Teaching and research laboratories separate proteins on thin upright gels. They need a mini vertical gel electrophoresis tank that runs one or two gels at a time on a crowded bench. A run takes about an hour, several times a day, and the user often wears wet gloves. Samples are loaded from above with a fine pipette tip, and the user wants to watch the dye front.

The tank must take the gel format that these laboratories already cast. It runs from their own power supplies, which accept shrouded 4 mm plugs, and can be cooled from a tap. It stands in salty buffer, is rinsed with water and mild detergent, and dries in air. It is never autoclaved and never meets solvents.

This is a mid-priced product: cost matters, but a leak or a shock matters more. We expect to make 3,000 a year. The maker is a laboratory-ware firm with a machine shop, plastics moulding and fabrication, printing, sheet-metal work and assembly benches. It has the usual outside suppliers of castings, pressings, springs, rubber, extrusions, glass, ceramics, plating and wire goods.

| Need | Target or limit |
|---|---|
| Gel format | plates 100 wide x 105 mm high; gel 83 mm wide, 0.75 to 1.5 mm thick |
| Size, without hoses and free cable | 180 wide x 175 deep x 190 mm high |
| Mass, dry | 1 kg |
| Buffer for two gels | 500 ml in all, with at least 60 ml at the top of each gel |
| Electrical rating | 500 V, 0.5 A, 12 W in all |
| Gel temperature at 12 W | 45 °C, with 15 °C water |
| Cooling supply | 8 mm bore hose, up to 0.8 bar |
| Finger force to fit or free a gel, no tools | 60 N |
| Force to open the tank | 20 N |
| Safety (IEC 61010-1) | opening cuts the current before a 12 mm finger can reach buffer |

**Design reasoning**

**Where the gel goes**

The current has to pass through each gel between its top and its bottom, so there must be two bodies of buffer with only the gel between them. I make each gel sandwich a wall of its own upper chamber. A central core carries a chamber on its front and another on its back, and the plates close them. The plates' feet stand in a common lower tub.

One upper chamber shared by both gels would be simpler. But the middle of the core is the only place where cooling water can lie close to both gels, and a shared chamber takes it. Separate chambers also let one stay empty when a single gel is run.

Each chamber is 80 mm wide and 14.7 mm deep to the plate. It fills from z = 42 to the notch in the inner plate at z = 104, so it holds 80 × 62 × 14.7 = 73 ml.

The lower tub then has about 350 ml left. A plain box, 98 × 156 mm inside, would need 98 × 156 × 28.5 = 436 ml just to reach an anode under the core. The plates displace some 24 ml of that, so with the upper chambers the total is already over 500 ml. I therefore push the floor up: a ridge runs between the plates and an arched recess enters each end. To just above the anode the tub would hold about 404 ml without them. Ridge and recesses take 150 ml of that, plates and core 29 ml, so I estimate that 225 ml covers the anode and plan on 250 ml.

If both upper chambers leak, the tub must hold 250 + 2 × 73 = 396 ml to its lowest edge, or live buffer could reach the bench. At 137 mm long inside it would hold about 330 ml with core and plates in place, enough for one leak only. The clamps hang only 1 mm above its rim and their wings just clear the hoses, so it can't be taller. I make it 156 mm long, which adds 94 × 45.5 × 19 = 81 ml, less 7 ml for deeper recesses. It then holds about 404 ml, and the leaking chambers keep another 20 ml below that edge. That is only 7% to spare on an estimate, so the room must be measured in the model before release.

**Pressing a plate on a seal, whatever the gel's thickness**

The seal is a U of soft sponge cord, 4.5 mm thick, in a groove 3.1 mm deep. With the plate 0.2 mm off the core's face it is squeezed (4.5 − 3.3)/4.5 = 27%, and 31% if they touch.

A cam with fixed travel is quick, but the sandwich varies by 0.75 mm with the gel. A cam set for 1.5 mm gels would leave only 0.45 mm of squeeze, or 10%, on a thin one. Screws would cope, but they are slow in wet gloves. I choose four spring clamps, two to a sandwich. Each has two polypropylene leaves on a flexing web 1.5 mm thick. A coil spring pushes the wings apart and closes the jaws. One jaw presses the glass over the spacer, and the other hooks into a groove behind the core's flange.

The spring is 1.3 mm stainless wire, 13 mm outside, with 7 active coils, so about 2.2 N/mm. Squeezed from 40 to 25 mm it gives 33 N. It acts 14.5 mm from the web and the jaws about 13 mm, so they grip with 37 N. Pinched through 13°, spring and web together ask for about 880 N mm, which is 46 N at a finger 19 mm out.

The clamps sit high, so the plate tends to pivot on the top of the flange and lift off the bottom seal. Their moment about that edge is 2 × 37 × 29.5 = 2,180 N mm. The sponge pushes back with about 35 kPa over at most 4.3 mm, or 0.15 N/mm, and that makes 1,860 N mm. This is a thin margin. With a 0.75 mm gel the web bends and the spring relaxes, the grip falls to about 29 N, and the moment to 1,710 N mm. The bottom squeeze will then ease a little. The buffer's head is only 0.6 kPa, so I expect it to hold, but this is the first thing to test.

**Taking 12 W out of a plastic core**

A metal cooling coil would carry heat well, but it would put bare metal in buffer at up to 500 V. I make the core hollow instead, from two identical ABS halves welded on a flat seam. One mould makes both, and each half has one hose port. Baffles lead the water up to the roof and down the middle, so that it sweeps the air out.

The baffles also tie the walls together. The wall behind each chamber is 2.5 mm thick. Between baffles 31 mm apart, 0.8 bar bends it to 0.08 × 31² / (2 × 2.5²) = 6 MPa. Without them it would span the whole cavity at about 20 MPa, which is too much for ABS that stays wet and warm.

That wall is also the main obstacle to heat. Over two areas of 80 × 62 mm, 12 W is 1,210 W/m², and 2.5 mm of ABS costs 17 K. The notched inner plate is bought in 1 mm alumina, which adds less than 0.1 K, where 2 mm of glass would add 2.4 K. The outer plate stays glass, because the user wants to see through it.

**Cutting the current**

A lid switch would need a control loop that the customers' supplies may not have. So the leads end in sockets in the lid, and the plugs stand on the core: lifting the lid breaks both poles. The plug pins enter 10.2 mm. When they leave, a level lid has opened only 0.2 mm above the rim, except at the clamps' openings, since its skirt starts 10 mm below it. Tilted about its far edge, the lid opens further: with a skirt of 4 mm it would be 2 × 10.2 − 4 = 16 mm, enough for a finger, and with 10 mm it is 10.4 mm. The sockets sit 8 mm deep in soft boots.

Each plug carries a lantern spring with four blades at about 4 N. Eight blades at a friction of 0.3 make 10 N, plus the lid's weight.

The electrodes are 0.25 mm platinum, since an anode of common metal would dissolve. About 0.2 m of it drops 0.2 V at 0.5 A.

**Shells, and how they go together**

Tub and lid could be glued up from 5 mm acrylic sheet. The tub alone would weigh 440 cm² × 0.5 cm × 1.19 g/cm³ = 260 g, and every ledge and pocket would be another glued piece. At 3,000 a year moulds are reasonable, so both are clear polycarbonate with 2 mm walls. The tub's lips open downward and need no slides. The lid's side openings, which let the clamps through, shut off on sloping faces.

The core half is drawn square to the plates, with slides for its port and behind its latch. That latch is a lever on a 2.5 mm web. Its hook catches 1.1 mm under the tub's lip, and pressing a pad with 3 N swings it out 2 mm.

The clamps are moulded too, parted at half height. Gaskets are moulded sponge, spacers an extruded PVC section, glass is cut and ground, and the clamp springs are coiled. Plugs and sockets are turned brass, the lantern springs stamped phosphor bronze, and the boots are moulded over socket and lead. Alumina plates, platinum wire, PTFE sleeves, push rivets, M4 nuts, washers and supply plugs are bought.

Nuts go into their pockets, then the halves are welded and pressure tested. Washers, sleeves, wires and plugs follow, and the lantern springs are closed on the plugs. Rivets and gaskets are pressed in. The core snaps into the tub, the sandwiches stand on their ledges, and the clamps, with their springs in, slide down to their stops. The boots are drawn up into the lid's collars until they snap, the lid goes on, and the leads get their supply plugs last.

**Against the brief**

- Gel format: plates of 100 × 105 mm and gel width of 83 mm met. Only the 1.5 mm spacer is drawn; thinner gels still need theirs. Sealing is to be tested, 0.75 mm gels first.
- Size: met as drawn, at 163 mm over the clamp wings, 174 mm deep and 167 mm to the top of the boots. The lid's closed sides will make it 175 mm wide.
- Mass: estimated at 0.6 kg; to be weighed.
- Buffer: 73 ml above each gel, met. The total of about 400 ml is to be tested, and with it that 250 ml covers the anode.
- Rating: wire drop is small; insulation at 500 V is to be tested.
- Temperature: 17 K in the wall and perhaps 10 K in the water films put each of two gels near 42 °C; to be tested. One gel taking all 12 W misses the limit: the wall alone then costs 34 K, which makes 49 °C. Either the wall must conduct better, or the buyer must accept 6 W a gel, which I have yet to ask.
- Cooling supply: the barb fits 8 mm hose. Wall stress is low; the weld is to be pressure tested.
- Buffer and detergent: resistance isn't shown. Stressed ABS and polycarbonate must be soaked in both, and the grade changed if they crack.
- Finger force: met, 46 N.
- Opening force: met, about 11 N.
- Safety: with both sandwiches fitted, a tilted lid opens 10.4 mm before the pins leave, too little for a 12 mm finger; to be tested with a finger probe and a tilted lid. With one side bare it is missed, because the lid's opening there leaves the lower buffer within reach. A single gel needs a blank sandwich and its clamps on the other side. Since these can be forgotten, the lid's sides must close outside the clamp wings, with passages only for the hoses. With 2 mm of air, a 2 mm wall and 2 mm of draft on each side they come to 163 + 2 × 6 = 175 mm, which fits the brief. How far down they must reach, and whether a finger gets in by the passages when no hoses are fitted, is to be found with the probe.

There are two more weak spots. Polypropylene creeps, which eats the seal's small margin. The clamp springs must be stiffened until a 0.75 mm gel still gets 1,860 / (2 × 29.5) = 32 N after creep, within the 60 N for fingers. And the lid is symmetrical, so it can go on the wrong way round. Only the red and black washers tell the user. Lid and core need a key that fits one way only, which isn't in the model yet.

I haven't yet drawn the closed sides in the model below. They guard against shock, so I won't release the tank without them.

design.py (build123d, millimetres) builds the pieces and their assembly, and ends with product, the parts list, where each made piece names the folder of its shop programs. Part 1 of 2:

FILE: design.py
"""Mini vertical gel electrophoresis tank: two gel sandwiches clamped to a cooled core, in a tub, under a safety lid."""
import math

from build123d import *


DRAFT, FINE_DRAFT = 1, 0.6
SIDES = (1, -1)
CORNERS = [(s, t) for s in SIDES for t in SIDES]
UP = (Align.CENTER, Align.CENTER, Align.MIN)

# Names that end in X or Y are measured from the tank's middle, those in Z from the bench.
# Lower chamber
WALL = 2
FOOT_D, FOOT_H, FOOT_X, FOOT_Y = 11, 3, 38, 68.5
TUB_X, TUB_Y, TUB_Z, TUB_R, TUB_TAPER, TUB_EDGE = 51, 80, 54, 5, 4.5, 3  # long enough to catch both upper chambers
RIM_W, RIM_Z, RIM_LIP = 4.5, 50.5, 1.8
WAIST_X, POCKET_X, POCKET_Y, POCKET_R = 45.5, 54.5, (16.5, 33), 4.2
ARCH_X, ARCH_Y, ARCH_Z, ARCH_TAPER = 28, 46.5, 34, 5.5
NICHE_W, NICHE_Y, NICHE_Z = 14, 37.5, 15
RIDGE_Y, RIDGE_Z, SEAT_Y, SEAT_Z = 13, 26, 11.7, 28
RIM_GAP_Y, CATCH_Y, CATCH_Z, LEAD_IN = 15, 12, 47.5, (3, 4)
LEDGE_X, LEDGE_L, LEDGE_Z = 44, 7, 7

# Core: its chamber, walls, gasket and flange are U shapes about the same two corner centres
DECK_Z, DECK_Y, DECK_T, FACE_Y = 112, 17.5, 2.5, 21.5
CORNER_X, CORNER_Z, BACK_Y, FLOOR_Y = 34, 48, 14.5, 7
RECESS_R, BODY_R, GASKET_R, FLANGE_R = 6, 8, 11, 17
CORD_D, GROOVE_W, GROOVE_DEPTH, SEAL_GAP = 4.5, 4.3, 3.1, 0.2  # the sponge cord is squeezed 27%, or 31% with the plate on the flange
JAW_X, JAW_GROOVE_R, JAW_GROOVE_DEPTH, SLIDE_DEPTH, STOP_Z, STOP_Y = 46, 2, 1, 1.2, 63.5, 9
WATER_Y, SEAM_W, BAFFLE_Z, DUCT_X, DUCT_Z = 4.5, 3, (55, 107.5), (32.5, 21), (45, 53, 96, 105)
POST_D, POST_X, POST_Z, DOWEL_D, DOWEL_L, DOWEL_PLAY = 4.5, 15, (55, 90), 2, 2, 0.15
DIRECTOR_W, DIRECTOR_H, DIRECTOR_AT, DIRECTOR_LAP, TRAP_DEPTH = 0.7, 0.35, 1.4, 3, 0.2  # the ridge that melts in the weld, and the traps that it fills
RIB_T, RIB_H, RIB_PITCH, RIB_Z, SIDE_RIB_Z = 1.5, 1.5, 24, (51, 96), (84, 91, 98)
HANDLE_L, HANDLE_T, HANDLE_Z = 27, 5, 121
PORT_Y, PORT_Z, PORT_END, PORT_D, PORT_BORE, BARB_D, BARB_L = 5.2, 56, 76, 8, 5.4, 9.5, 5  # barb for 8 mm hose
HOSE_STOP_D, HOSE_STOP_X = 10.5, (60.5, 62)  # leaves a neck for a 9 mm hose clip
TAB_X, TAB_T, TAB_Y, TAB_Z = 56.5, 3, 7.5, (40, 84)
TAB_WEB, TAB_WEB_Z, TAB_WEB_R, TAB_ROOT_X, PAD_T, PAD_Z = 2.5, 72, 0.5, 47, 2.5, 111
HOOK, HOOK_GAP, TAB_SWING, CORE_PLAY = 1.1, 0.6, 4.5, 0.4
POLE_X = 34
NUT_REACH, NUT_Y, NUT_Z = 4.15, 3.65, (105, 109)  # pocket for an M4 nut

# Electrodes and what holds them
WIRE_D, WIRE_BEND, WIRE_LOOP, SLEEVE_D, SLEEVE_BORE, SLEEVE_L = 0.25, 1.4, 3, 1.6, 0.5, 61
ANODE_X, ANODE_Z, KEEL_Z, EYE_D, VENT_Y = 36.5, 33.5, 31.3, 1, 5
GUARD_X, GUARD_Y, GUARD_Z, FEED_Y, FEED_LEAN = 38, 2.5, 46, 15, 8
RIVET_X, RIVET_Z, RIVET_D, RIVET_BARB, RIVET_L, RIVET_HEAD, RIVET_HOLE = 28.6, 48.5, 2, 2.8, 5, 5.5, 2.4
WASHER_D, WASHER_BORE, WASHER_T, WAVE_T, MARK_D, NUT_AF, NUT_T = 9, 4.3, 0.8, 0.5, 15, 7, 3.2

# Gel sandwich
PLATE_W, PLATE_H, NOTCH_W, NOTCH_H, GEL_W = 100, 105, 80, 8, 83
GLASS_T, ALUMINA_T, GEL_T, SPACER_HEAD = 2, 1, 1.5, (1, 3.5)  # thicknesses

# Spring clamp, measured from the middle of its web
CLAMP_X, CLAMP_Y = 58.5, 20.5
LEAF_T, LEAF_Y, WING_Y, WEB_T = 3, 8.5, 14, 1.5
JAW_L, STEP, WING_L, BEAD_R, BEAD_OUT = 13.5, (1, 7), 21, 1.8, 0.6
JAW_H, WING_H, CLAMP_SWING = 55, 38, 13
CREST_R, CREST_H, CREST_CUT = 1.5, 0.15, 0.45
BUTT_X, BUTT_T, BUTT_H, BUTT_GAP = 4.8, 1.8, 12, 1.4
SPRING_X, SPRING_D, SPRING_WIRE, SPRING_COILS = 14.5, 13, 1.3, 7
SPRING_FREE = 40  # 33 N as fitted, 37 N at the jaws

# Lid
LID_X, LID_Y, LID_Z, LID_TOP_X, LID_TOP_Y = 55.5, 80, 118, 54.3, 33.5
SKIRT_Z, LID_PLAY = 44, 0.5  # the skirt keeps a finger out until the plugs have left, even under a tilted lid
OPENING_Y, SLOT_Z, FINGER_Z, FINGERS = 33.5, 112.5, 90.5, ((0, 14), (CLAMP_Y, 5.5), (-CLAMP_Y, 5.5))
COLLAR_D, COLLAR_Z, PANEL_W, PANEL_DEPTH = 16, 134, 12.5, 0.5
COLLAR_RIBS, COLLAR_RIB = 6, (2.6, 1.4)

# Terminals: the standard 4 mm plug and socket, 19 deep
HEX_AF, HEX_H = 8, 3
STUD_D, STUD_PITCH, STUD_L, SHANK_L, RELIEF_D, RELIEF_L = 4, 0.7, 9.5, 3.2, 3, 1.6
PIN_D, PIN_L, NECK_D, NECK = 3.9, 19, 2.6, (3.7, 17)
LANTERN_T, LANTERN_R, LANTERN_BAND = 0.3, 0.6, 1.5
BLADE_W, BLADE_ROOT, BLADE_RUN, BLADE_TAIL, BLADE_RISE = 1.3, 2, 8, 3, 0.48
SOCKET_BORE, SOCKET_PILOT, SOCKET_D, SOCKET_L, SOCKET_SUNK, CUP_D, CUP_L = 4, 3.8, 5.4, 27, 8, 2, 4
BOOT_Z, BOOT_D, BOOT_L, BOOT_TIP, BOOT_TAPER, BOOT_NECK = 119, 8, 48, 5.5, 14, 7.2
BOOT_GROOVES, BOOT_PITCH, BOOT_FIELD, CABLE_D = (-2, -1, 2, 3, 4, 5, 6, 7), 2, (4, 6), 3.5
BOOT_FOOT_D, BOOT_FOOT_H, BOOT_THROAT = 11, 2, 4.8
SUPPLY_D, SUPPLY_GRIP, SUPPLY_PLACES = 9, 35, ((45, 135), (64, 135))

RIM_X, RIM_Y = TUB_X + RIM_W, TUB_Y + RIM_W
BODY_X, FLANGE_X = CORNER_X + BODY_R, CORNER_X + FLANGE_R
SLEEVE_X = BODY_X - BACK_Y * math.tan(math.radians(DRAFT)) + SLEEVE_D / 2
WIRE_X, WIRE_Y, WIRE_Z = RIVET_X + WIRE_BEND, FLOOR_Y + SLEEVE_D / 2, DECK_Z + 2 * WASHER_T + WIRE_D / 2
SLEEVE_Z = RIM_Z + RIB_T
PLUG_Z = DECK_Z + 3 * WASHER_T + WIRE_D + WAVE_T
ALUMINA_Y = FACE_Y + SEAL_GAP
GLASS_Y = ALUMINA_Y + ALUMINA_T + GEL_T
SPRING_L = 2 * WING_Y - LEAF_T
DRILL_POINT = math.tan(math.radians(31))


def hump(x, y, z, taper, corner, edge):
    """A drafted block over the spans x and y, narrowing from z[0] to z[1], with rounded corners and far edges."""
    base = Plane(origin=(sum(x) / 2, sum(y) / 2, z[0]), x_dir=(1, 0, 0), z_dir=(0, 0, z[1] - z[0]))
    with BuildPart(base) as block:
        Box(abs(x[1] - x[0]), abs(y[1] - y[0]), abs(z[1] - z[0]), align=UP)
        draft(block.faces().filter_by(Axis.Z, reverse=True), base, taper)
        fillet(block.edges().group_by(Axis.Z)[1], corner)
        fillet(block.faces().sort_by(Axis.Z)[-1 if z[1] > z[0] else 0].edges(), edge)
    return block.part


def arch(i):
    """The finger recess in one end of the tub, with a niche in each back corner, grown by i."""
    with BuildPart() as recess:
        add(hump((-ARCH_X - i, ARCH_X + i), (ARCH_Y - i, 2 * TUB_Y), (0, ARCH_Z + i), ARCH_TAPER, 5 + i, 3 + i))
        for s in SIDES:
            x = ARCH_X - 0.5
            add(hump((s * (x - NICHE_W - i), s * (x + i)), (NICHE_Y - i, ARCH_Y + 15), (0, NICHE_Z + i), ARCH_TAPER, 5.2 + i, 5 + i))
            if not i:
                fillet([e for e in recess.edges(Select.NEW) if e.center().Z > 0.1], WALL + 0.5)
    return recess.part


def tub_form(i):
    """The tub as a solid, inset by i: its outside at 0, the room in it at one wall."""
    floor, edge, end = FOOT_H + i, TUB_EDGE - i, arch(i)
    with BuildPart() as form:
        add(hump((i - WAIST_X, WAIST_X - i), (-ARCH_Y, ARCH_Y), (TUB_Z, floor), DRAFT, TUB_R - i, edge))
        for s in SIDES:  # a basin at each end of the waist
            add(hump((i - TUB_X, TUB_X - i), (s * (POCKET_Y[0] + 1 + i), s * (TUB_Y - i)), (TUB_Z, floor), TUB_TAPER, TUB_R - i, edge))
        ridge = hump((-TUB_Y, TUB_Y), (-RIDGE_Y - i, RIDGE_Y + i), (0, RIDGE_Z + i), ARCH_TAPER, 10, 4 + i)
        for hollow in (ridge, end, end.rotate(Axis.Z, 180)):
            add(hollow, mode=Mode.SUBTRACT)
            if not i:
                fillet(form.edges(Select.NEW), WALL)
        for s, t in CORNERS:  # pockets for the plates' edges and, higher up, the core's flanges
            for y, z in ((POCKET_Y[0], floor), (SEAT_Y, SEAT_Z + i)):
                add(hump((t * CORNER_X, t * (POCKET_X - i)), (s * (y + i), s * (POCKET_Y[1] - i)), (TUB_Z, z), DRAFT, POCKET_R - i, edge))
    return form.part


def make_lower_chamber():
    with BuildPart() as tub:
        add(hump((-RIM_X, RIM_X), (-RIM_Y, RIM_Y), (RIM_Z, TUB_Z), DRAFT, TUB_R + RIM_W, 1))
        with BuildSketch(Plane.XY.offset(RIM_Z)):
            RectangleRounded(2 * (RIM_X - RIM_LIP), 2 * (RIM_Y - RIM_LIP), TUB_R + RIM_W - RIM_LIP)
        extrude(amount=TUB_Z - WALL - RIM_Z, mode=Mode.SUBTRACT)
        add(tub_form(0).split(Plane.XY.offset(TUB_Z - 1), Keep.BOTTOM))
        with Locations((0, 0, CATCH_Z)):  # the lips that the core hooks under
            Box(2 * RIM_X, 2 * CATCH_Y, RIM_Z - CATCH_Z, align=UP)
        add(tub_form(WALL), mode=Mode.SUBTRACT)
        add(rim_gap(), mode=Mode.SUBTRACT)
        with Locations((0, 0, FOOT_H + WALL)), GridLocations(2 * LEDGE_X, 2 * GLASS_Y, 2, 2):  # ledges for the plates
            Box(WALL, LEDGE_L, LEDGE_Z - FOOT_H - WALL, align=UP)
        with GridLocations(2 * FOOT_X, 2 * FOOT_Y, 2, 2):
            Cylinder(FOOT_D / 2, FOOT_H, align=UP)
            Cylinder(FOOT_D / 2 - WALL, FOOT_H, align=UP, mode=Mode.SUBTRACT)
        fillet(tub.edges().group_by(Axis.Z)[0], 0.7)
    return tub.part


def rim_gap():
    """Where the rim is lowered for the core, with chamfers that lead its flanges into their pockets."""
    with BuildPart() as gap:
        with BuildSketch(Plane.YZ):
            Polygon((-RIM_GAP_Y, RIM_Z), (RIM_GAP_Y, RIM_Z), (RIM_GAP_Y + 2, TUB_Z + 2), (-RIM_GAP_Y - 2, TUB_Z + 2), align=None)
        extrude(amount=RIM_X + 1, both=True)
        with BuildSketch(Plane.YZ):
            y = SEAT_Y + WALL + 0.4
            Polygon((y, RIM_Z - LEAD_IN[1]), (y, RIM_Z), (y - LEAD_IN[0], RIM_Z), align=None)
            mirror(about=Plane.YZ)
        extrude(amount=POCKET_X - POCKET_R - 0.5, both=True)
    return gap.part


def lid_hood(inset):
    """The lid's sloping hood with its flange and collars as a solid: its outside at inset 0, the room under it at one wall."""
    i, slope = inset, (LID_Y - LID_TOP_Y) / (LID_Z - TUB_Z - WALL)
    with BuildPart() as hood:
        with BuildSketch(Plane.XY.offset(TUB_Z)):
            Rectangle(2 * (LID_X - i), 2 * (LID_Y + WALL * slope - i * math.hypot(1, slope)))
        with BuildSketch(Plane.XY.offset(LID_Z - i)):
            Rectangle(2 * (LID_TOP_X - i), 2 * (LID_TOP_Y + i * slope - i * math.hypot(1, slope)))
        loft(ruled=True)
        fillet(hood.edges().group_by(Axis.Z)[1], 4.5 - i)
        fillet(hood.faces().sort_by(Axis.Z)[-1].edges(), 3.5 - i)
        x, y = RIM_X + LID_PLAY + WALL - i, RIM_Y + LID_PLAY + WALL - i
        add(hump((-x, x), (-y, y), (SKIRT_Z, TUB_Z + WALL - i), 2, TUB_R + RIM_W + WALL - i, 2.8 - i))
        with BuildSketch(Plane.XY.offset(LID_Z - WALL)):
            with GridLocations(2 * POLE_X, 0, 2, 1):
                Circle(COLLAR_D / 2 - i)
        extrude(amount=COLLAR_Z - LID_Z + WALL - i, taper=DRAFT)
        fillet(hood.edges(Select.NEW) + hood.edges().group_by(Axis.Z)[-1], 1)
    return hood.part


def make_lid():
    with BuildPart() as lid:
        add(lid_hood(0))
        add(lid_hood(WALL), mode=Mode.SUBTRACT)
        with BuildSketch(Plane.YZ) as opening:  # the sides are open for the clamps; three fingers guard the gaps
            Polygon((-OPENING_Y - 0.5, SKIRT_Z - 1), (OPENING_Y + 0.5, SKIRT_Z - 1), (OPENING_Y - 1, SLOT_Z), (1 - OPENING_Y, SLOT_Z), align=None)
            for y, w in FINGERS:
                Polygon((y - w / 2, FINGER_Z), (y + w / 2, FINGER_Z), (y + w / 2 + 1, SLOT_Z), (y - w / 2 - 1, SLOT_Z), align=None, mode=Mode.SUBTRACT)
            fillet([v for v in opening.vertices() if v.Y > SKIRT_Z], 1.5)
        extrude(amount=LID_X + 10, both=True, mode=Mode.SUBTRACT)
        with BuildSketch(Plane.XY.offset(LID_Z)):  # sunk panel between the collars
            Rectangle(2 * POLE_X, PANEL_W)
            with GridLocations(2 * POLE_X, 0, 2, 1):
                Circle(COLLAR_D / 2 + 1.5, mode=Mode.SUBTRACT)
        extrude(amount=-PANEL_DEPTH, mode=Mode.SUBTRACT)
        with BuildSketch(Plane.XY.offset(COLLAR_Z - WALL)):  # ribs in the collars keep the boots upright, and stand on their feet
            with GridLocations(2 * POLE_X, 0, 2, 1), PolarLocations((BOOT_D + COLLAR_RIB[0]) / 2, COLLAR_RIBS):
                Rectangle(*COLLAR_RIB)
        extrude(amount=BOOT_Z + BOOT_FOOT_H - COLLAR_Z + WALL, taper=DRAFT)
        with BuildSketch(Plane.XY.offset(LID_Z - WALL)):  # holes for the handle and the boots
            SlotOverall(HANDLE_L + 3, HANDLE_T + 2)
            with GridLocations(2 * POLE_X, 0, 2, 1):
                Circle(BOOT_NECK / 2)
        extrude(amount=COLLAR_Z - LID_Z + WALL, mode=Mode.SUBTRACT)
    return lid.part


def u_shape(radius, top):
    with BuildSketch() as u:
        with Locations((0, CORNER_Z - radius)):
            Rectangle(2 * (CORNER_X + radius), top - CORNER_Z + radius, align=(Align.CENTER, Align.MIN))
        fillet(u.vertices().group_by(Axis.Y)[0], radius)
    return u.sketch


def water_outline(grow):
    """The coolant cavity, which keeps clear of the two nut pockets."""
    with BuildSketch() as water:
        add(u_shape(BODY_R - SEAM_W + grow, DECK_Z - SEAM_W + grow))
        with Locations((0, DECK_Z)), GridLocations(2 * BODY_X, 0, 2, 1):
            RectangleRounded(2 * (BODY_X - POLE_X + NUT_REACH + SEAM_W - grow), 2 * (DECK_Z - NUT_Z[0] + SEAM_W - grow), SEAM_W + 1 - grow, mode=Mode.SUBTRACT)
    return water.sketch


def baffles(width):
    """Two walls make narrow ducts from the ports to the cavity's roof, so that the outflow sweeps the air out; a third sends the water down between them. Gaps over it and under the others vent and drain."""
    with BuildSketch() as walls:
        with BuildLine(mode=Mode.PRIVATE) as duct:
            FilletPolyline((RIVET_X, DUCT_Z[0]), (DUCT_X[0], DUCT_Z[1]), (DUCT_X[0], DUCT_Z[2]), (DUCT_X[1], DUCT_Z[2]), (DUCT_X[1], DUCT_Z[3]), radius=4)
        add(Face(duct.wire().offset_2d(width / 2)))
        mirror(about=Plane.YZ)
        with Locations((0, sum(BAFFLE_Z) / 2)):
            SlotCenterToCenter(BAFFLE_Z[1] - BAFFLE_Z[0] - RIB_T, width, rotation=90)
    return walls.sketch


def core_blank():
    """Flange and body of a core half, uncored; the deck falls away from the seam."""
    with BuildPart() as blank:
        with BuildSketch(Plane.XZ.offset(BACK_Y)):
            add(u_shape(FLANGE_R, DECK_Z + 1))
        extrude(amount=FACE_Y - BACK_Y, taper=DRAFT)
        with BuildSketch(Plane.XZ.offset(BACK_Y)):
            add(u_shape(BODY_R, DECK_Z + 1))
        extrude(amount=-BACK_Y, taper=DRAFT)
        split(bisect_by=Plane.XY.offset(DECK_Z).rotated((FINE_DRAFT, 0, 0)), keep=Keep.BOTTOM)
    return blank.part


def port_bore():
    """The port's bore, and a pocket that cores the block between port and flange."""
    with BuildPart() as bore:
        with BuildSketch(Plane.YZ.offset(PORT_END)):
            with Locations((2.1 - BACK_Y, PORT_Z)):
                RectangleRounded(3.6, PORT_D - 2.5, 1)
        extrude(amount=BODY_X + 0.5 - PORT_END, taper=FINE_DRAFT)
        with BuildSketch(Plane.YZ.offset(PORT_END)):
            with Locations((-PORT_Y, PORT_Z)):
                Circle(PORT_BORE / 2)
        extrude(amount=CORNER_X - PORT_END, taper=FINE_DRAFT)
    return bore.part


def make_core_half():
    """The front half; the rear one is the same piece turned about Z. Each has the port of one side and the tab of the other.
    Drawn as welded: a moulded ridge has melted into the flat seam, in one closed loop round the coolant and along the baffles."""
    back, floor = Plane.XZ.offset(BACK_Y), Plane.XZ.offset(FLOOR_Y)
    with BuildPart() as half:
        add(core_blank())
        # upper buffer chamber; the deck has a filling gap, and notches in its edge that pinch the sleeves far from the terminals
        with BuildPart(mode=Mode.SUBTRACT) as chamber:
            with BuildSketch(Plane.XZ.offset(FACE_Y)):
                add(u_shape(RECESS_R, DECK_Z - DECK_T))
            extrude(amount=FLOOR_Y - FACE_Y, taper=FINE_DRAFT)
            fillet(chamber.faces().sort_by(Axis.Y)[-1].edges(), 1)
        for y, width, x in ((DECK_Y, NOTCH_W - 1, [0]), (FEED_Y, SLEEVE_D - 0.2, [-WIRE_X, WIRE_X])):
            with BuildSketch(Plane.XZ.offset(y)):
                with Locations([(v, DECK_Z) for v in x]):
                    Rectangle(width, 4 * DECK_T)
            extrude(amount=FACE_Y - y, taper=-DRAFT, mode=Mode.SUBTRACT)
        with BuildSketch(floor):
            for x, top in ((-RIB_PITCH, RIB_Z[1]), (0, DECK_Z - 1), (RIB_PITCH, RIB_Z[1])):
                with Locations((x, (RIB_Z[0] + top) / 2)):
                    SlotOverall(top - RIB_Z[0], RIB_T, rotation=90)
        extrude(amount=RIB_H)
        with BuildSketch(Plane.XZ.offset(FACE_Y)):  # gasket groove
            add(u_shape(GASKET_R + GROOVE_W / 2, DECK_Z + 1))
            add(u_shape(GASKET_R - GROOVE_W / 2, DECK_Z + 1), mode=Mode.SUBTRACT)
        extrude(amount=-GROOVE_DEPTH, mode=Mode.SUBTRACT)
        # hose port, tied to the flange; a collar keeps the hose off the tab
        with BuildSketch(Plane(origin=(0, -PORT_Y, PORT_Z))):
            r, neck = PORT_D / 2, PORT_END - BARB_L
            Polygon((CORNER_X - WALL, 0), (PORT_END, 0), (PORT_END, r - 0.2), (neck + 1.2, BARB_D / 2), (neck + 0.3, BARB_D / 2), (neck, r), (CORNER_X - WALL, r), align=None)
            with Locations((HOSE_STOP_X[0], 0)):
                Rectangle(HOSE_STOP_X[1] - HOSE_STOP_X[0], HOSE_STOP_D / 2, align=Align.MIN)
        revolve(axis=Axis((0, -PORT_Y, PORT_Z), (1, 0, 0)))
        with BuildSketch(Plane.YZ.offset(BODY_X - 1)):
            Polygon((-BACK_Y, PORT_Z - r - 0.2), (-PORT_Y, PORT_Z - r), (-PORT_Y, PORT_Z + r), (-BACK_Y, PORT_Z + r + 0.2), align=None)
        extrude(amount=FLANGE_X - BODY_X + 1)
        # clamp stops; ribs that guide the anode's sleeve and, at the top, stop the tabs; seats that stand on the tub's side walls
        for y, x1, thick, spots in ((STOP_Y, FLANGE_X, WALL, [(s, STOP_Z - WALL) for s in SIDES]),
                                    (SLEEVE_D / 2, BODY_X + RIB_H, RIB_T, [(s, z + 2 * s) for s in SIDES for z in SIDE_RIB_Z] + [(s, PAD_Z - RIB_T) for s in SIDES]),
                                    (SLEEVE_D / 4, WAIST_X, RIB_T, [(s, RIM_Z) for s in SIDES])):
            with BuildSketch(back):
                with Locations([(s * (BODY_X - 1 + x1) / 2, z + thick / 2) for s, z in spots]):
                    Rectangle(x1 - BODY_X + 1, thick)
            extrude(amount=y - BACK_Y, taper=FINE_DRAFT)
        with Locations((0, JAW_GROOVE_R - JAW_GROOVE_DEPTH - BACK_Y, STOP_Z)), GridLocations(2 * JAW_X, 0, 2, 1):  # clamp grooves
            Cylinder(JAW_GROOVE_R, DECK_Z - STOP_Z, align=UP, mode=Mode.SUBTRACT)
        with Locations((-JAW_X, -BACK_Y, TAB_WEB_Z)):  # way out for the slide behind the tab's web
            Box(FLANGE_R, 2 * SLIDE_DEPTH, TAB_WEB + 2 * TAB_WEB_R, align=(Align.MAX, Align.CENTER, Align.CENTER), mode=Mode.SUBTRACT)
        with BuildSketch(back):  # sloping guards shield the anode's corners, and centre the core between the tub's side walls
            x = WAIST_X - WALL - CORE_PLAY
            Polygon((CORNER_X, KEEL_Z), (GUARD_X, KEEL_Z), (x, GUARD_Z), (x, RIM_Z + 1), (x - WALL, RIM_Z + 1), (x - WALL, GUARD_Z), (GUARD_X - RIB_T, KEEL_Z + WALL), (CORNER_X, KEEL_Z + WALL), align=None)
            mirror(about=Plane.YZ)
        extrude(amount=GUARD_Y - BACK_Y, taper=FINE_DRAFT)
        # three keels with an eye for the anode, and above it a vent for air and oxygen
        for top, y in ((CORNER_Z - BODY_R + 1, VENT_Y), (2 * ANODE_Z - KEEL_Z, 0)):
            with BuildSketch(back):
                with Locations((0, KEEL_Z)), GridLocations(CORNER_X, 0, 3, 1):
                    Rectangle(WALL, top - KEEL_Z, align=(Align.CENTER, Align.MIN))
            extrude(amount=y - BACK_Y, taper=FINE_DRAFT)
        with Locations((0, 0, ANODE_Z)):
            Cylinder(EYE_D / 2, 2 * BODY_X, rotation=(0, 90, 0), mode=Mode.SUBTRACT)
        with BuildSketch(Plane.XY.offset(DECK_Z - 1)):  # half the handle
            RectangleRounded(HANDLE_L, HANDLE_T, 2)
            split(bisect_by=Plane.XZ)
        extrude(amount=HANDLE_Z - DECK_Z + 1)
        fillet([e for e in half.faces().sort_by(Axis.Z)[-1].edges() if e.center().Y < -0.1], 1)
        # coolant cavity with its baffles, two bosses for the rivets, and four posts whose dowels locate the halves
        with BuildSketch(Plane.XZ):
            add(water_outline(0))
        extrude(amount=WATER_Y, taper=DRAFT, mode=Mode.SUBTRACT)
        with BuildSketch(Plane.XZ.offset(WATER_Y)):
            add(baffles(RIB_T))
            with Locations([(s * POST_X, z) for s in SIDES for z in POST_Z]):
                Circle(POST_D / 2)
            with Locations((0, RIVET_Z)), GridLocations(2 * RIVET_X, 0, 2, 1):
                Circle(RIVET_HEAD / 2)
        extrude(amount=-WATER_Y, taper=DRAFT)
        for s, play, mode in ((1, 0, Mode.ADD), (-1, DOWEL_PLAY, Mode.SUBTRACT)):
            with BuildSketch(Plane.XZ):
                with Locations([(s * POST_X, z) for z in POST_Z]):
                    Circle((DOWEL_D + play) / 2)
            extrude(amount=-s * (DOWEL_L + 3 * play), taper=DRAFT, mode=mode)
        add(port_bore(), mode=Mode.SUBTRACT)
        with Locations(floor), Locations((0, RIVET_Z)), GridLocations(2 * RIVET_X, 0, 2, 1):
            Cylinder(RIVET_HEAD / 2, (SLEEVE_D - WIRE_D) / 2, align=UP)
            Cylinder(RIVET_HOLE / 2, 2 * RIVET_L, mode=Mode.SUBTRACT)
        # nut pockets and stud holes
        with BuildSketch(Plane.XZ):
            with Locations((0, sum(NUT_Z) / 2)), GridLocations(2 * BODY_X, 0, 2, 1):
                Rectangle(2 * (BODY_X - POLE_X + NUT_REACH), NUT_Z[1] - NUT_Z[0])
        extrude(amount=NUT_Y, taper=FINE_DRAFT, mode=Mode.SUBTRACT)
        with Locations((0, 0, NUT_Z[1] - 1)), GridLocations(2 * POLE_X, 0, 2, 1):
            Cylinder(WASHER_BORE / 2, DECK_Z, align=UP, mode=Mode.SUBTRACT)
        add(release_tab())
    return half.part


def release_tab():
    """A lever on a web. Its top cranks inward and rises to a pad that a finger reaches over the clamps' wings: pressing it swings the hook from under the tub's lip."""
    outer, hook_x, hook_z, pad, crank = TAB_X + TAB_T, RIM_X - HOOK, CATCH_Z - HOOK_GAP, FLANGE_X - PAD_T, TAB_Z[1] - TAB_T
    outline = [(TAB_X, hook_z), (hook_x, hook_z), (hook_x, hook_z - 1), (TAB_X, TAB_Z[0]), (outer, TAB_Z[0]), (outer, TAB_Z[1]),
               (FLANGE_X, TAB_Z[1]), (FLANGE_X, PAD_Z - 1), (FLANGE_X - 1, PAD_Z), (pad, PAD_Z), (pad, crank), (TAB_X, crank)]
    with BuildPart() as tab:
        with BuildSketch(Plane.XZ.offset(TAB_Y)) as side:
            Polygon(*[(-x, z) for x, z in outline[::-1]], align=None)
            fillet([v for v in side.vertices() if crank - 1 < v.Y < TAB_Z[1] + 1], 1)
        extrude(amount=-2 * TAB_Y, taper=FINE_DRAFT)
        with BuildSketch(Plane.XZ.offset(TAB_Y)):  # the web is rooted in its own half over all its width
            with Locations((-(BODY_X + TAB_X) / 2, TAB_WEB_Z)):
                Rectangle(TAB_X - BODY_X + 2, TAB_WEB + 2 * TAB_WEB_R)
                with GridLocations(0, 2 * TAB_WEB, 1, 2):
                    RectangleRounded(TAB_X - BODY_X + 0.6, TAB_WEB, TAB_WEB_R, mode=Mode.SUBTRACT)
        extrude(amount=SLEEVE_D / 2 - TAB_Y, taper=FINE_DRAFT)
        with BuildSketch(Plane.YZ.offset(-TAB_X + 1)) as notch:  # room for the other half's port and its collar
            with Locations((PORT_Y, PORT_Z - 0.7)):
                Trapezoid(HOSE_STOP_D + 3, HOSE_STOP_D + 0.8, 88, rotation=90)
            fillet(notch.vertices().group_by(Axis.X)[0], 3)
        extrude(amount=-TAB_T - 2, mode=Mode.SUBTRACT)
    return tab.part


def make_gasket():
    """Soft closed-cell silicone sponge cord (0.25 g/cm3, 35 kPa at a quarter's squeeze), drawn as it is before groove and plate squeeze it."""
    x, z = CORNER_X + GASKET_R, CORNER_Z - GASKET_R
    with BuildPart() as gasket:
        with BuildLine(Plane.XZ):
            FilletPolyline((-x, DECK_Z), (-x, z), (x, z), (x, DECK_Z), radius=GASKET_R)
        with BuildSketch(Plane(origin=(-x, 0, DECK_Z))):
            Circle(CORD_D / 2)
        sweep()
    return gasket.part


def make_clamp():
    """Two leaves on a flexing web. The long jaw (-Y) presses the glass; the short jaw's bead lies in the core's groove."""
    tip = WING_L + BEAD_R
    with BuildPart() as clamp:
        with BuildSketch() as plan:
            with BuildLine(mode=Mode.PRIVATE) as spine:
                FilletPolyline((0.5 - JAW_L, LEAF_Y), (STEP[0], LEAF_Y), (STEP[1], WING_Y), (WING_L, WING_Y), radius=2.5)
            add(Face(spine.wire().offset_2d(LEAF_T / 2)))
            with Locations((WING_L, WING_Y + BEAD_OUT)):
                Circle(BEAD_R)
            mirror(about=Plane.XZ)
            Rectangle(WEB_T, 2 * LEAF_Y)
            fillet([v for v in plan.vertices() if abs(abs(v.X) - WEB_T / 2) < 0.01 and abs(v.Y) < LEAF_Y], 0.4)
        extrude(amount=JAW_H / 2, taper=FINE_DRAFT, both=True)
        groove, glass = CLAMP_Y - BACK_Y - JAW_GROOVE_DEPTH + 0.05, CLAMP_Y - GLASS_Y - GLASS_T
        with BuildSketch():  # the two gripping beads, each with a crest
            for x, y, s in ((JAW_X - CLAMP_X, groove, 1), (-JAW_L, glass, -1)):
                with Locations((x, y + s * (BEAD_R + CREST_H))):
                    Circle(BEAD_R)
                with Locations((x, y + s * (CREST_R - CREST_CUT))):
                    RegularPolygon(CREST_R, 4)
        extrude(amount=JAW_H / 2, taper=FINE_DRAFT, both=True)
        with Locations((-JAW_L, (groove + glass) / 2)):  # the crests end in narrow lands without draft, which bear along their whole length
            Box(4 * BEAD_R, groove - glass, JAW_H, mode=Mode.SUBTRACT)
        with BuildSketch(Plane.XZ) as side:  # the wings are lower than the long jaw
            Polygon((-JAW_L - 3, 0), (tip, 0), (tip, WING_H / 2), (STEP[1] + 1, WING_H / 2), (STEP[0], JAW_H / 2), (-JAW_L - 3, JAW_H / 2), align=None)
            fillet([v for v in side.vertices() if v.Y > 1], 2)
            mirror(about=Plane.XZ)
        extrude(amount=2 * WING_Y, both=True, mode=Mode.INTERSECT)
        with BuildSketch(Plane.YZ):  # the web slopes down to the short jaw
            Polygon((-2 * WING_Y, 0), (2 * WING_Y, 0), (2 * WING_Y, WING_H / 2), (LEAF_Y - 4, WING_H / 2), (3 - LEAF_Y, JAW_H / 2), (-2 * WING_Y, JAW_H / 2), align=None)
            mirror(about=Plane.XZ)
        extrude(amount=tip, both=True, mode=Mode.INTERSECT)
        with BuildSketch():  # buttresses beside the web meet at the full swing, open or shut
            for x, reach in ((-BUTT_X, LEAF_Y), (BUTT_X, WING_Y - WALL)):
                with Locations((x, BUTT_GAP / 2)):
                    Rectangle(BUTT_T, reach - BUTT_GAP / 2, align=(Align.CENTER, Align.MIN))
            mirror(about=Plane.XZ)
        extrude(amount=BUTT_H / 2, taper=FINE_DRAFT, both=True)
        cross = SPRING_D - 2 * SPRING_WIRE - 0.4
        for width, height in ((cross, RIB_T), (RIB_T, cross)):  # a cross on each wing centres the spring
            with BuildSketch():
                with Locations((SPRING_X, 0)), GridLocations(0, SPRING_L - LEAF_T / 2, 1, 2):
                    Rectangle(width, 1.5 * LEAF_T)
            extrude(amount=height / 2, taper=2 * DRAFT, both=True)
    return clamp.part


def make_spring():
    with BuildPart() as spring:
        Cylinder(SPRING_D / 2, SPRING_L, align=UP)
        Hole(SPRING_D / 2 - SPRING_WIRE)
    return spring.part


def make_glass_plate():
    with BuildPart() as plate:
        Box(PLATE_W, PLATE_H, GLASS_T, align=(Align.CENTER, Align.MIN, Align.MIN))
    return plate.part


def make_notched_plate():
    with BuildPart() as plate:
        with BuildSketch():
            Rectangle(PLATE_W, PLATE_H, align=(Align.CENTER, Align.MIN))
            with Locations((0, PLATE_H)):
                RectangleRounded(NOTCH_W, 2 * NOTCH_H, 2.5, mode=Mode.SUBTRACT)
        extrude(amount=ALUMINA_T)
    return plate.part


def make_spacer():
    """A T section: the blade sets the gel's thickness, the head lies against the plates' edges."""
    with BuildPart() as spacer:
        with BuildSketch():
            Rectangle((PLATE_W - GEL_W) / 2, GEL_T, align=(Align.MAX, Align.CENTER))
            Rectangle(*SPACER_HEAD, align=(Align.MIN, Align.CENTER))
        extrude(amount=PLATE_H)
    return spacer.part


def plug_ends():
    """The turned outlines of the banana plug's stud and pin, as radius and height, each from its end to the hexagon."""
    r, top, corner = PIN_D / 2, HEX_H + PIN_L, HEX_AF / 2 / math.cos(math.radians(30))
    stud = [(STUD_D / 2 - 0.5, -STUD_L), (STUD_D / 2, 0.5 - STUD_L), (STUD_D / 2, 0), (corner, 0)]
    pin = [(r - 0.8, top), (r, top - 1.2), (r, HEX_H), (corner - 1, HEX_H), (corner, HEX_H - 0.6)]
    return stud, pin


def make_banana_plug():
    """A 4 mm plug, necked for its lantern spring, on an M4 stud whose plain shank centres the washers."""
    stud, pin = plug_ends()
    with BuildPart() as plug:
        with BuildSketch(Plane.XZ):
            Polygon((0, -STUD_L), *stud, *pin[::-1], (0, HEX_H + PIN_L), align=None)
            for d, low, high in ((RELIEF_D, -SHANK_L - RELIEF_L, -SHANK_L), (NECK_D, HEX_H + NECK[0], HEX_H + NECK[1])):
                with Locations((d / 2, low)):
                    Rectangle(1, high - low, align=Align.MIN, mode=Mode.SUBTRACT)
        revolve()
        with BuildSketch():
            RegularPolygon(HEX_AF / 2, 6, major_radius=False)
        extrude(amount=HEX_H + PIN_L, both=True, mode=Mode.INTERSECT)
    return plug.part


def make_lantern_spring():
    """A band that is folded shut round the plug's neck, with four bowed blades that stand on the neck at both ends and press in the socket, 4 N each."""
    t, r, crest = LANTERN_T, NECK_D / 2, BLADE_ROOT + BLADE_RUN
    inner = [(r, 0), (r, BLADE_ROOT), (r + BLADE_RISE, crest), (r, crest + BLADE_TAIL)]
    with BuildPart() as lantern:
        with BuildSketch():
            RectangleRounded(NECK_D + 2 * t, NECK_D + 2 * t, LANTERN_R + t)
            RectangleRounded(NECK_D, NECK_D, LANTERN_R, mode=Mode.SUBTRACT)
            with Locations((BLADE_W / 2, BLADE_W / 2)):
                Rectangle(r, r, align=Align.MIN, mode=Mode.SUBTRACT)
        extrude(amount=LANTERN_BAND)
        for turn in (0, 90, 180, 270):
            with BuildSketch(Plane.XZ.rotated((0, 0, turn))):
                Polygon(*[(x + t, z) for x, z in inner], *inner[::-1], align=None)
            extrude(amount=BLADE_W / 2, both=True)
    return lantern.part


def make_socket():
    """A 4 mm socket, drilled and reamed, with a solder cup for the cable's core."""
    r, pilot, cup = SOCKET_BORE / 2, SOCKET_PILOT / 2, CUP_D / 2
    with BuildPart() as socket:
        with BuildSketch(Plane.XZ):
            Polygon((r + 0.4, 0), (SOCKET_D / 2, 0), (SOCKET_D / 2, SOCKET_L), (cup, SOCKET_L), (cup, SOCKET_L - CUP_L), (0, SOCKET_L - CUP_L - cup * DRILL_POINT),
                    (0, PIN_L + 1 + pilot * DRILL_POINT), (pilot, PIN_L + 1), (pilot, PIN_L), (r, PIN_L), (r, 0.4), align=None)
        revolve()
    return socket.part


def make_boot():
    """Moulded over socket and lead. The socket lies too deep for a finger, and leaves the plug before one can pass under the lid.
    The boot is drawn up into the collar until its neck snaps in; its foot can't follow, and has a funnel for the plug."""
    r, top, neck_z = BOOT_D / 2, SOCKET_SUNK + SOCKET_L, COLLAR_Z - WALL - BOOT_Z
    grooves = [neck_z - 0.5 + k * BOOT_PITCH for k in BOOT_GROOVES]
    with BuildPart() as boot:
        with BuildSketch(Plane.XZ):
            Polygon((r, 0), (BOOT_FOOT_D / 2, 0), (BOOT_FOOT_D / 2, BOOT_FOOT_H), (r, BOOT_FOOT_H), (r, neck_z), (BOOT_NECK / 2, neck_z), (BOOT_NECK / 2, neck_z + WALL), (r, neck_z + WALL),
                    (r, BOOT_L - BOOT_TAPER), (BOOT_TIP / 2, BOOT_L), (CABLE_D / 2, BOOT_L), (CABLE_D / 2, top), (SOCKET_D / 2, top), (SOCKET_D / 2, SOCKET_SUNK),
                    (BOOT_THROAT / 2, SOCKET_SUNK), (BOOT_THROAT / 2, BOOT_FOOT_H), align=None)
        revolve()
        with BuildPart(mode=Mode.SUBTRACT):  # grooves for grip, which leave a plain field on each side
            with Locations([(0, 0, z) for z in grooves]):
                Torus(r + 0.25, 0.55)
            with Locations((0, 0, grooves[-3])):
                Box(2 * BOOT_D, *BOOT_FIELD, mode=Mode.SUBTRACT)
    return boot.part


def wire(points):
    with BuildPart() as run:
        with BuildLine() as path:
            FilletPolyline(*points, radius=WIRE_BEND)
        with BuildSketch(Plane(path.line @ 0, z_dir=path.line % 0)):
            Circle(WIRE_D / 2)
        sweep()
    return run.part


def make_cathode():
    """One wire: a bight round the black stud, and a leg over the deck's edge, down and across each upper chamber."""
    loop, z = WIRE_LOOP, RIVET_Z - WIRE_BEND
    edge = WIRE_Y + (WIRE_Z - SLEEVE_Z) * math.tan(math.radians(FEED_LEAN))
    leg = [(-POLE_X - loop, loop, WIRE_Z), (-WIRE_X, loop, WIRE_Z), (-WIRE_X, edge, WIRE_Z), (-WIRE_X, WIRE_Y, SLEEVE_Z), (-WIRE_X, WIRE_Y, z), (WIRE_X, WIRE_Y, z), (WIRE_X, WIRE_Y, z + 4)]
    return wire([(x, -y, z) for x, y, z in leg[::-1]] + leg)


def make_anode():
    """A bight round the red stud, down the seam, in between the guards, and along under the core."""
    loop = WIRE_LOOP
    return wire([(POLE_X + loop, loop, WIRE_Z), (POLE_X - loop, loop, WIRE_Z), (POLE_X - loop, -loop, WIRE_Z), (POLE_X + loop, -loop, WIRE_Z), (POLE_X + 2 * loop, 0, WIRE_Z),
                 (SLEEVE_X, 0, WIRE_Z), (SLEEVE_X, 0, GUARD_Z + 1), (ANODE_X, 0, ANODE_Z), (-ANODE_X, 0, ANODE_Z), (-ANODE_X, 0, ANODE_Z + 4)])


def make_sleeve():
    with BuildPart() as sleeve:
        Cylinder(SLEEVE_D / 2, SLEEVE_L, align=UP)
        Hole(SLEEVE_BORE / 2)
    return sleeve.part


def make_rivet():
    """A push rivet whose three barbs fold into a blind hole."""
    with BuildPart() as rivet:
        Cylinder(RIVET_HEAD / 2, 1.2, align=UP)
        fillet(rivet.edges().sort_by(Axis.Z)[-1], 0.8)
        Cylinder(RIVET_D / 2, RIVET_L, align=(Align.CENTER, Align.CENTER, Align.MAX))
        with Locations([(0, 0, k * 1.3 - RIVET_L) for k in range(3)]):
            Cone(RIVET_D / 2, RIVET_BARB / 2, 0.8, align=UP)
    return rivet.part


def make_washer(d=WASHER_D, thickness=WASHER_T):
    """Also the wide coloured washers that mark the poles, and the wave washer, drawn flat, which keeps the wire pinched as the plastic under it settles."""
    with BuildPart() as washer:
        Cylinder(d / 2, thickness, align=UP)
        Hole(WASHER_BORE / 2)
    return washer.part


def make_nut():
    with BuildPart() as nut:
        with BuildSketch():
            RegularPolygon(NUT_AF / 2, 6, major_radius=False)
            Circle(STUD_D / 2, mode=Mode.SUBTRACT)
        extrude(amount=NUT_T)
    return nut.part


def make_supply_plug():
    r, grip, end = SUPPLY_D / 2, SUPPLY_GRIP, SUPPLY_GRIP + PIN_L
    with BuildPart() as plug:
        with BuildSketch(Plane.XZ):
            Polygon((0, 0), (BOOT_TIP / 2, 0), (r, BOOT_TAPER), (r, grip), (r - 0.5, grip), (r - 0.5, end + 2), (r - 1.3, end + 2), (r - 1.3, grip),
                    (SOCKET_BORE / 2, grip), (SOCKET_BORE / 2, end), (0, end), align=None)
        revolve()
    return plug.part

if __name__ == "__main__":
    faces = [Rot(0, 0, 0), Rot(0, 0, 180)]
    poles = [Pos(-POLE_X, 0, 0), Pos(POLE_X, 0, 0)]
    clamps = [face * Pos(s * CLAMP_X, -CLAMP_Y, STOP_Z + WING_H / 2) * Rot(0, 90 - 90 * s, 0) for face in faces for s in SIDES]
    lead_ends = [(x, y, SUPPLY_D / 2) for x, y in SUPPLY_PLACES]
    upright = Rot(90, 0, 0)
    half, gasket, clamp, spring = make_core_half(), make_gasket(), make_clamp(), make_spring()
    glass, notched, spacer = make_glass_plate(), make_notched_plate(), make_spacer()
    plug, lantern, socket, boot, supply = make_banana_plug(), make_lantern_spring(), make_socket(), make_boot(), make_supply_plug()
    sleeve, rivet, nut = make_sleeve(), make_rivet(), make_nut()
    washer, mark, wave = make_washer(), make_washer(MARK_D), make_washer(thickness=WAVE_T)
    assembly = Compound(children=[
        make_lower_chamber(),  # Lower chamber-1
        *[face * half for face in faces],  # Core half
        *[face * Pos(0, (GROOVE_DEPTH - FACE_Y - ALUMINA_Y) / 2, 0) * gasket for face in faces],  # Gasket
        *[pole * Pos(0, 0, NUT_Z[1] - NUT_T) * nut for pole in poles],  # Nut
        poles[0] * Pos(0, 0, DECK_Z) * mark,  # Black washer-1
        poles[1] * Pos(0, 0, DECK_Z) * mark,  # Red washer-1
        *[pole * Pos(0, 0, z) * washer for z in (DECK_Z + WASHER_T, WIRE_Z + WIRE_D / 2) for pole in poles],  # Washer
        *[pole * Pos(0, 0, PLUG_Z - WAVE_T) * wave for pole in poles],  # Wave washer
        *[pole * Pos(0, 0, PLUG_Z) * plug for pole in poles],  # Banana plug
        *[pole * Pos(0, 0, PLUG_Z + HEX_H + NECK[0]) * lantern for pole in poles],  # Lantern spring
        make_cathode(),  # Cathode wire-1
        make_anode(),  # Anode wire-1
        *[Pos(x, s * WIRE_Y, SLEEVE_Z) * Rot(-s * FEED_LEAN, 0, 0) * sleeve for x, s in ((-WIRE_X, -1), (-WIRE_X, 1), (SLEEVE_X, 0))],  # Sleeve
        *[face * Pos(s * RIVET_X, -WIRE_Y - WIRE_D / 2, RIVET_Z) * upright * rivet for face in faces for s in SIDES],  # Rivet
        *[face * Pos(0, -ALUMINA_Y, LEDGE_Z) * upright * notched for face in faces],  # Notched plate
        *[face * Pos(s * PLATE_W / 2, GEL_T / 2 - GLASS_Y, LEDGE_Z) * Rot(0, 0, 90 - 90 * s) * spacer for face in faces for s in SIDES],  # Spacer
        *[face * Pos(0, -GLASS_Y, LEDGE_Z) * upright * glass for face in faces],  # Glass plate
        *[place * clamp for place in clamps],  # Clamp
        *[place * Pos(SPRING_X, SPRING_L / 2, 0) * upright * spring for place in clamps],  # Spring
        make_lid(),  # Lid-1
        *[pole * Pos(0, 0, BOOT_Z + SOCKET_SUNK) * socket for pole in poles],  # Socket
        poles[0] * Pos(0, 0, BOOT_Z) * Rot(0, 0, 90) * boot,  # Black boot-1
        poles[1] * Pos(0, 0, BOOT_Z) * Rot(0, 0, 90) * boot,  # Red boot-1
        Pos(*lead_ends[0]) * Rot(-90, 0, 0) * supply,  # Black supply plug-1
        Pos(*lead_ends[1]) * Rot(-90, 0, 0) * supply,  # Red supply plug-1
    ])

    def copies(piece, count):
        return [f"{piece}-{k + 1}" for k in range(count)]

    def sandwich(k):
        return [f"Notched plate-{k}", f"Spacer-{2 * k - 1}", f"Spacer-{2 * k}", f"Glass plate-{k}"]

    def on_clamp(k, *point):
        return list((clamps[k - 1] * Pos(*point)).position)

    Z, CUP, TOP = [0, 0, 1], BOOT_Z + SOCKET_SUNK + SOCKET_L, BOOT_Z + BOOT_L
    LID_UP, CORE_UP, CLAMP_UP, PLATE_UP = 150, 50, 62, 110
    FOUR, TWO = (1, 2, 3, 4), (1, 2)
    contacts = [[f"Lantern spring-{k}", f"Socket-{k}"] for k in TWO]
    product = {
        "name": "Mini vertical gel electrophoresis tank",
        "yearly": 3000,
        "pieces": {
            "Lower chamber": {"folder": "lower_chamber", "material": "PC", "finish": "clear"},
            "Lid": {"folder": "lid", "material": "PC", "finish": "clear"},
            "Core half": {"folder": "core_half", "material": "ABS", "finish": "#e3d7b0 plastic", "set": True},
            "Gasket": {"folder": "gasket", "material": "foam", "finish": "grey rubber"},
            "Clamp": {"folder": "clamp", "material": "PP", "finish": "#d0171f plastic"},
            "Spring": {"folder": "spring", "material": "stainless steel 304", "finish": "stainless steel"},
            "Glass plate": {"folder": "glass_plate", "material": "soda-lime glass", "finish": "clear"},
            "Spacer": {"folder": "spacer", "material": "PVC", "finish": "#46545e plastic"},
            "Banana plug": {"folder": "banana_plug", "material": "brass C360", "finish": "gold",
                            "threads": [{"male": True, "d": STUD_D, "pitch": STUD_PITCH, "from": [0, 0, -STUD_L], "to": [0, 0, -SHANK_L - RELIEF_L]}]},
            "Lantern spring": {"folder": "lantern_spring", "material": "phosphor bronze", "finish": "gold", "flexible": True, "set": True},
            "Socket": {"folder": "socket", "material": "brass C360", "finish": "gold"},
            "Black boot": {"folder": "boot", "material": "TPE", "finish": "#14242a plastic"},
            "Red boot": {"folder": "boot", "material": "TPE", "finish": "#e01820 plastic"},
            "Notched plate": {"bought": "notched alumina plate 100 x 105 x 1", "material": "alumina ceramic", "finish": "#eeeeea plastic", "grams": 38},
            "Cathode wire": {"bought": "platinum wire 0.25", "material": "platinum", "finish": "stainless steel", "flexible": True},
            "Anode wire": {"bought": "platinum wire 0.25", "material": "platinum", "finish": "stainless steel", "flexible": True},
            "Sleeve": {"bought": "PTFE tube 1.6 x 0.5", "material": "PTFE", "finish": "white plastic", "flexible": True},
            "Rivet": {"bought": "barbed acetal push rivet, 5 long, for a 2.4 hole", "material": "acetal (POM)", "finish": "white plastic"},
            "Nut": {"bought": "ISO4032 M4", "finish": "stainless steel"},
            "Washer": {"bought": "ISO7089 M4", "finish": "stainless steel"},
            "Wave washer": {"bought": "DIN137 M4", "finish": "stainless steel"},
            "Black washer": {"bought": "wide nylon washer 4.3 x 15 x 0.8", "material": "PA6", "finish": "black plastic"},
            "Red washer": {"bought": "wide nylon washer 4.3 x 15 x 0.8", "material": "PA6", "finish": "red plastic"},
            "Black supply plug": {"bought": "shrouded 4 mm plug 1000 V", "finish": "#14242a plastic", "grams": 8},
            "Red supply plug": {"bought": "shrouded 4 mm plug 1000 V", "finish": "#e01820 plastic", "grams": 8},
        },
        "bodies": {
            "tub": ["Lower chamber-1"],
            "core": [*copies("Core half", 2), *copies("Gasket", 2), *copies("Nut", 2), "Black washer-1", "Red washer-1", *copies("Washer", 4), *copies("Wave washer", 2), *copies("Banana plug", 2), *copies("Lantern spring", 2),
                     "Cathode wire-1", "Anode wire-1", *copies("Sleeve", 3), *copies("Rivet", 4)],
            **{f"sandwich {k}": [f"Notched plate-{k}"] for k in TWO},
            **{f"glass {k}": [f"Glass plate-{k}"] for k in TWO},
            **{f"spacer {k}": [f"Spacer-{k}"] for k in FOUR},
            **{f"clamp {k}": [f"Clamp-{k}", f"Spring-{k}"] for k in FOUR},
            "lid": ["Lid-1", *copies("Socket", 2), "Black boot-1", "Red boot-1"],
        },
        "joins": [
            ["Core half-1", "Core half-2", "weld"],
            *[[f"Rivet-{k}", f"Core half-{(k + 1) // 2}", "press"] for k in FOUR],
            *[[f"Lantern spring-{k}", f"Banana plug-{k}", "crimp"] for k in TWO],
            ["Black boot-1", "Socket-1", "overmould"], ["Red boot-1", "Socket-2", "overmould"],
            ["Black boot-1", "Lid-1", "snap"], ["Red boot-1", "Lid-1", "snap"],
        ],
        # the tabs are pressed only to lift the core; on its way down the hooks' ramps push them aside
        "joints": [
            {"name": "lid lift", "type": "slide", "on": "tub", "moves": "lid", "at": [0, 0, LID_Z], "axis": Z, "range": [0, LID_UP], "loose": True, "holds_by": ["Lantern spring-1", "Socket-1"]},
            {"name": "core lift", "type": "slide", "on": "tub", "moves": "core", "at": [0, 0, DECK_Z], "axis": Z, "range": [0, CORE_UP], "comes_out": True, "holds_by": "hand",
             "after": {"lid lift": LID_UP, "tab 1": TAB_SWING, "tab 2": TAB_SWING}},
            *[{"name": f"clamp {k} off", "type": "slide", "on": "core", "moves": f"clamp {k}", "at": on_clamp(k, JAW_X - CLAMP_X, 0, 0), "axis": Z, "range": [0, CLAMP_UP], "comes_out": True,
               "holds_by": "hand", "after": {"lid lift": LID_UP, f"pinch {k}": CLAMP_SWING}} for k in FOUR],
            *[{"name": f"sandwich {k} out", "type": "slide", "on": "core", "moves": f"sandwich {k}", "at": [0, (2 * k - 3) * GLASS_Y, DECK_Z], "axis": Z, "range": [0, PLATE_UP], "comes_out": True,
               "holds_by": [f"Notched plate-{k}", f"Gasket-{k}"], "after": {"lid lift": LID_UP, f"pinch {2 * k - 1}": CLAMP_SWING, f"pinch {2 * k}": CLAMP_SWING}} for k in TWO],
            *[{"name": f"glass {k} off", "type": "slide", "on": f"sandwich {k}", "moves": f"glass {k}", "at": [0, (2 * k - 3) * GLASS_Y, DECK_Z], "axis": [0, 2 * k - 3, 0], "range": [0, 20], "comes_out": True,
               "after": {"lid lift": LID_UP, f"sandwich {k} out": PLATE_UP}} for k in TWO],
            *[{"name": f"spacer {k} out", "type": "slide", "on": f"sandwich {(k + 1) // 2}", "moves": f"spacer {k}", "at": on_clamp(k, -JAW_L, CLAMP_Y - GLASS_Y, 0), "axis": Z, "range": [0, PLATE_UP], "comes_out": True, "holds_by": "hand",
               "after": {"lid lift": LID_UP, f"pinch {k}": CLAMP_SWING}} for k in FOUR],
        ],
        "limbs": [
            *[{"name": f"pinch {k}", "of": f"Clamp-{k}", "box": [[-JAW_L - 3, -WING_Y - 3, -JAW_H], [WING_L + 3, 0, JAW_H]], "at": on_clamp(k, 0, 0, 0), "axis": [0, 0, -(-1) ** k], "range": [0, CLAMP_SWING]} for k in FOUR],
            *[{"name": f"tab {k}", "of": f"Core half-{k}", "box": [[-TAB_X - TAB_T - 1, -TAB_Y - 0.1, TAB_Z[0] - 1], [0.2 - JAW_X, TAB_Y + 1, PAD_Z + 1]], "at": [(2 * k - 3) * TAB_ROOT_X, 0, TAB_WEB_Z], "axis": [0, 3 - 2 * k, 0], "range": [0, TAB_SWING]} for k in TWO],
        ],
        "springs": [{"copy": f"Spring-{k}", "from": [f"clamp {k}", on_clamp(k, SPRING_X, SPRING_L / 2, 0)], "to": [f"pinch {k}", on_clamp(k, SPRING_X, -SPRING_L / 2, 0)]} for k in FOUR],
        "bends": contacts,
        # the leads are about a metre long, and get their supply plugs once they are drawn through the lid
        "cables": [
            {"d": CABLE_D, "finish": "#14242a plastic", "through": [["lid", [-POLE_X, 0, CUP], Z], ["lid", [-POLE_X, 0, TOP], Z], ["lid", [-17, 15, 178], [1, 1, 0]], ["lid", [8, 48, 146], [0.3, 0.6, -1]], ["tub", [22, 92, 60], [0.2, 0.3, -1]], ["tub", lead_ends[0], [0, 1, 0]]]},
            {"d": CABLE_D, "finish": "#e01820 plastic", "through": [["lid", [POLE_X, 0, CUP], Z], ["lid", [POLE_X, 0, TOP], [-0.2, 0.5, 1]], ["lid", [27, 16, 169.5], [-0.4, 1, -0.2]], ["lid", [16, 50, 142], [-0.1, 0.8, -1]], ["tub", [28, 92, 60], [0.3, 0.3, -1]], ["tub", lead_ends[1], [0, 1, 0]]]},
        ],
        "order": [
            {"put": ["Lower chamber-1"]},
            {"group": "core", "steps": [
                {"put": ["Core half-1"]},
                {"put": copies("Nut", 2), "from": [0, 1, 0], "travel": 20},
                {"put": ["Core half-2"], "from": [0, 1, 0], "travel": 30},
                {"put": ["Black washer-1", "Red washer-1"], "from": Z, "travel": 20},
                {"put": ["Washer-1", "Washer-2"], "from": Z, "travel": 20},
                *[{"put": [f"Sleeve-{k}"], "from": [0, 2 * k - 3, 0], "travel": 25} for k in TWO],
                {"put": ["Sleeve-3"], "from": Z, "travel": 80},
                {"put": ["Cathode wire-1", "Anode wire-1"], "in_place": "threaded"},
                {"put": ["Washer-3", "Washer-4"], "from": Z, "travel": 20},
                {"put": copies("Wave washer", 2), "from": Z, "travel": 20},
                {"put": copies("Banana plug", 2), "from": Z, "travel": 25},
                {"put": copies("Lantern spring", 2), "from": [0, -1, 0], "travel": 25},
                {"put": ["Rivet-1", "Rivet-2", "Gasket-1"], "from": [0, -1, 0], "travel": 25},
                {"put": ["Rivet-3", "Rivet-4", "Gasket-2"], "from": [0, 1, 0], "travel": 25}]},
            {"put": ["@core"], "from": Z, "travel": 40},
            *[step for k in TWO for step in (
                {"group": f"sandwich {k}", "steps": [{"put": sandwich(k)[:1]}, {"put": sandwich(k)[1:3], "from": [0, 2 * k - 3, 0], "travel": 10}, {"put": sandwich(k)[3:], "from": [0, 2 * k - 3, 0], "travel": 10}]},
                {"put": [f"@sandwich {k}"], "from": Z, "travel": 135})],
            *[step for k in FOUR for step in (
                {"group": f"clamp {k}", "steps": [{"put": [f"Clamp-{k}"]}, {"put": [f"Spring-{k}"], "from": Z, "travel": 40}]},
                {"put": [f"@clamp {k}"], "from": Z, "travel": 90})],
            {"group": "lid", "steps": [
                {"put": ["Lid-1"]},
                *[step for k, colour in zip(TWO, ("Black", "Red")) for step in (
                    {"group": f"lead {k}", "steps": [{"put": [f"Socket-{k}"]}, {"put": [f"{colour} boot-1"], "from": Z, "travel": 30}]},
                    {"put": [f"@lead {k}"], "from": [0, 0, -1], "travel": 120})]]},
            {"put": ["@lid"], "from": Z, "travel": 95},
            {"put": ["Black supply plug-1", "Red supply plug-1"], "from": Z, "travel": 20},
        ],
        "stops": [
            {"joint": "lid lift", "at": 0, "between": ["Lid-1", "Lower chamber-1"]},
            {"joint": "core lift", "at": 0, "between": ["Core half-1", "Lower chamber-1"]},
            *[{"joint": f"clamp {k} off", "at": 0, "between": [f"Clamp-{k}", f"Core half-{(k + 1) // 2}"]} for k in FOUR],
            *[{"joint": f"sandwich {k} out", "at": 0, "between": [f"Notched plate-{k}", "Lower chamber-1"]} for k in TWO],
        ],
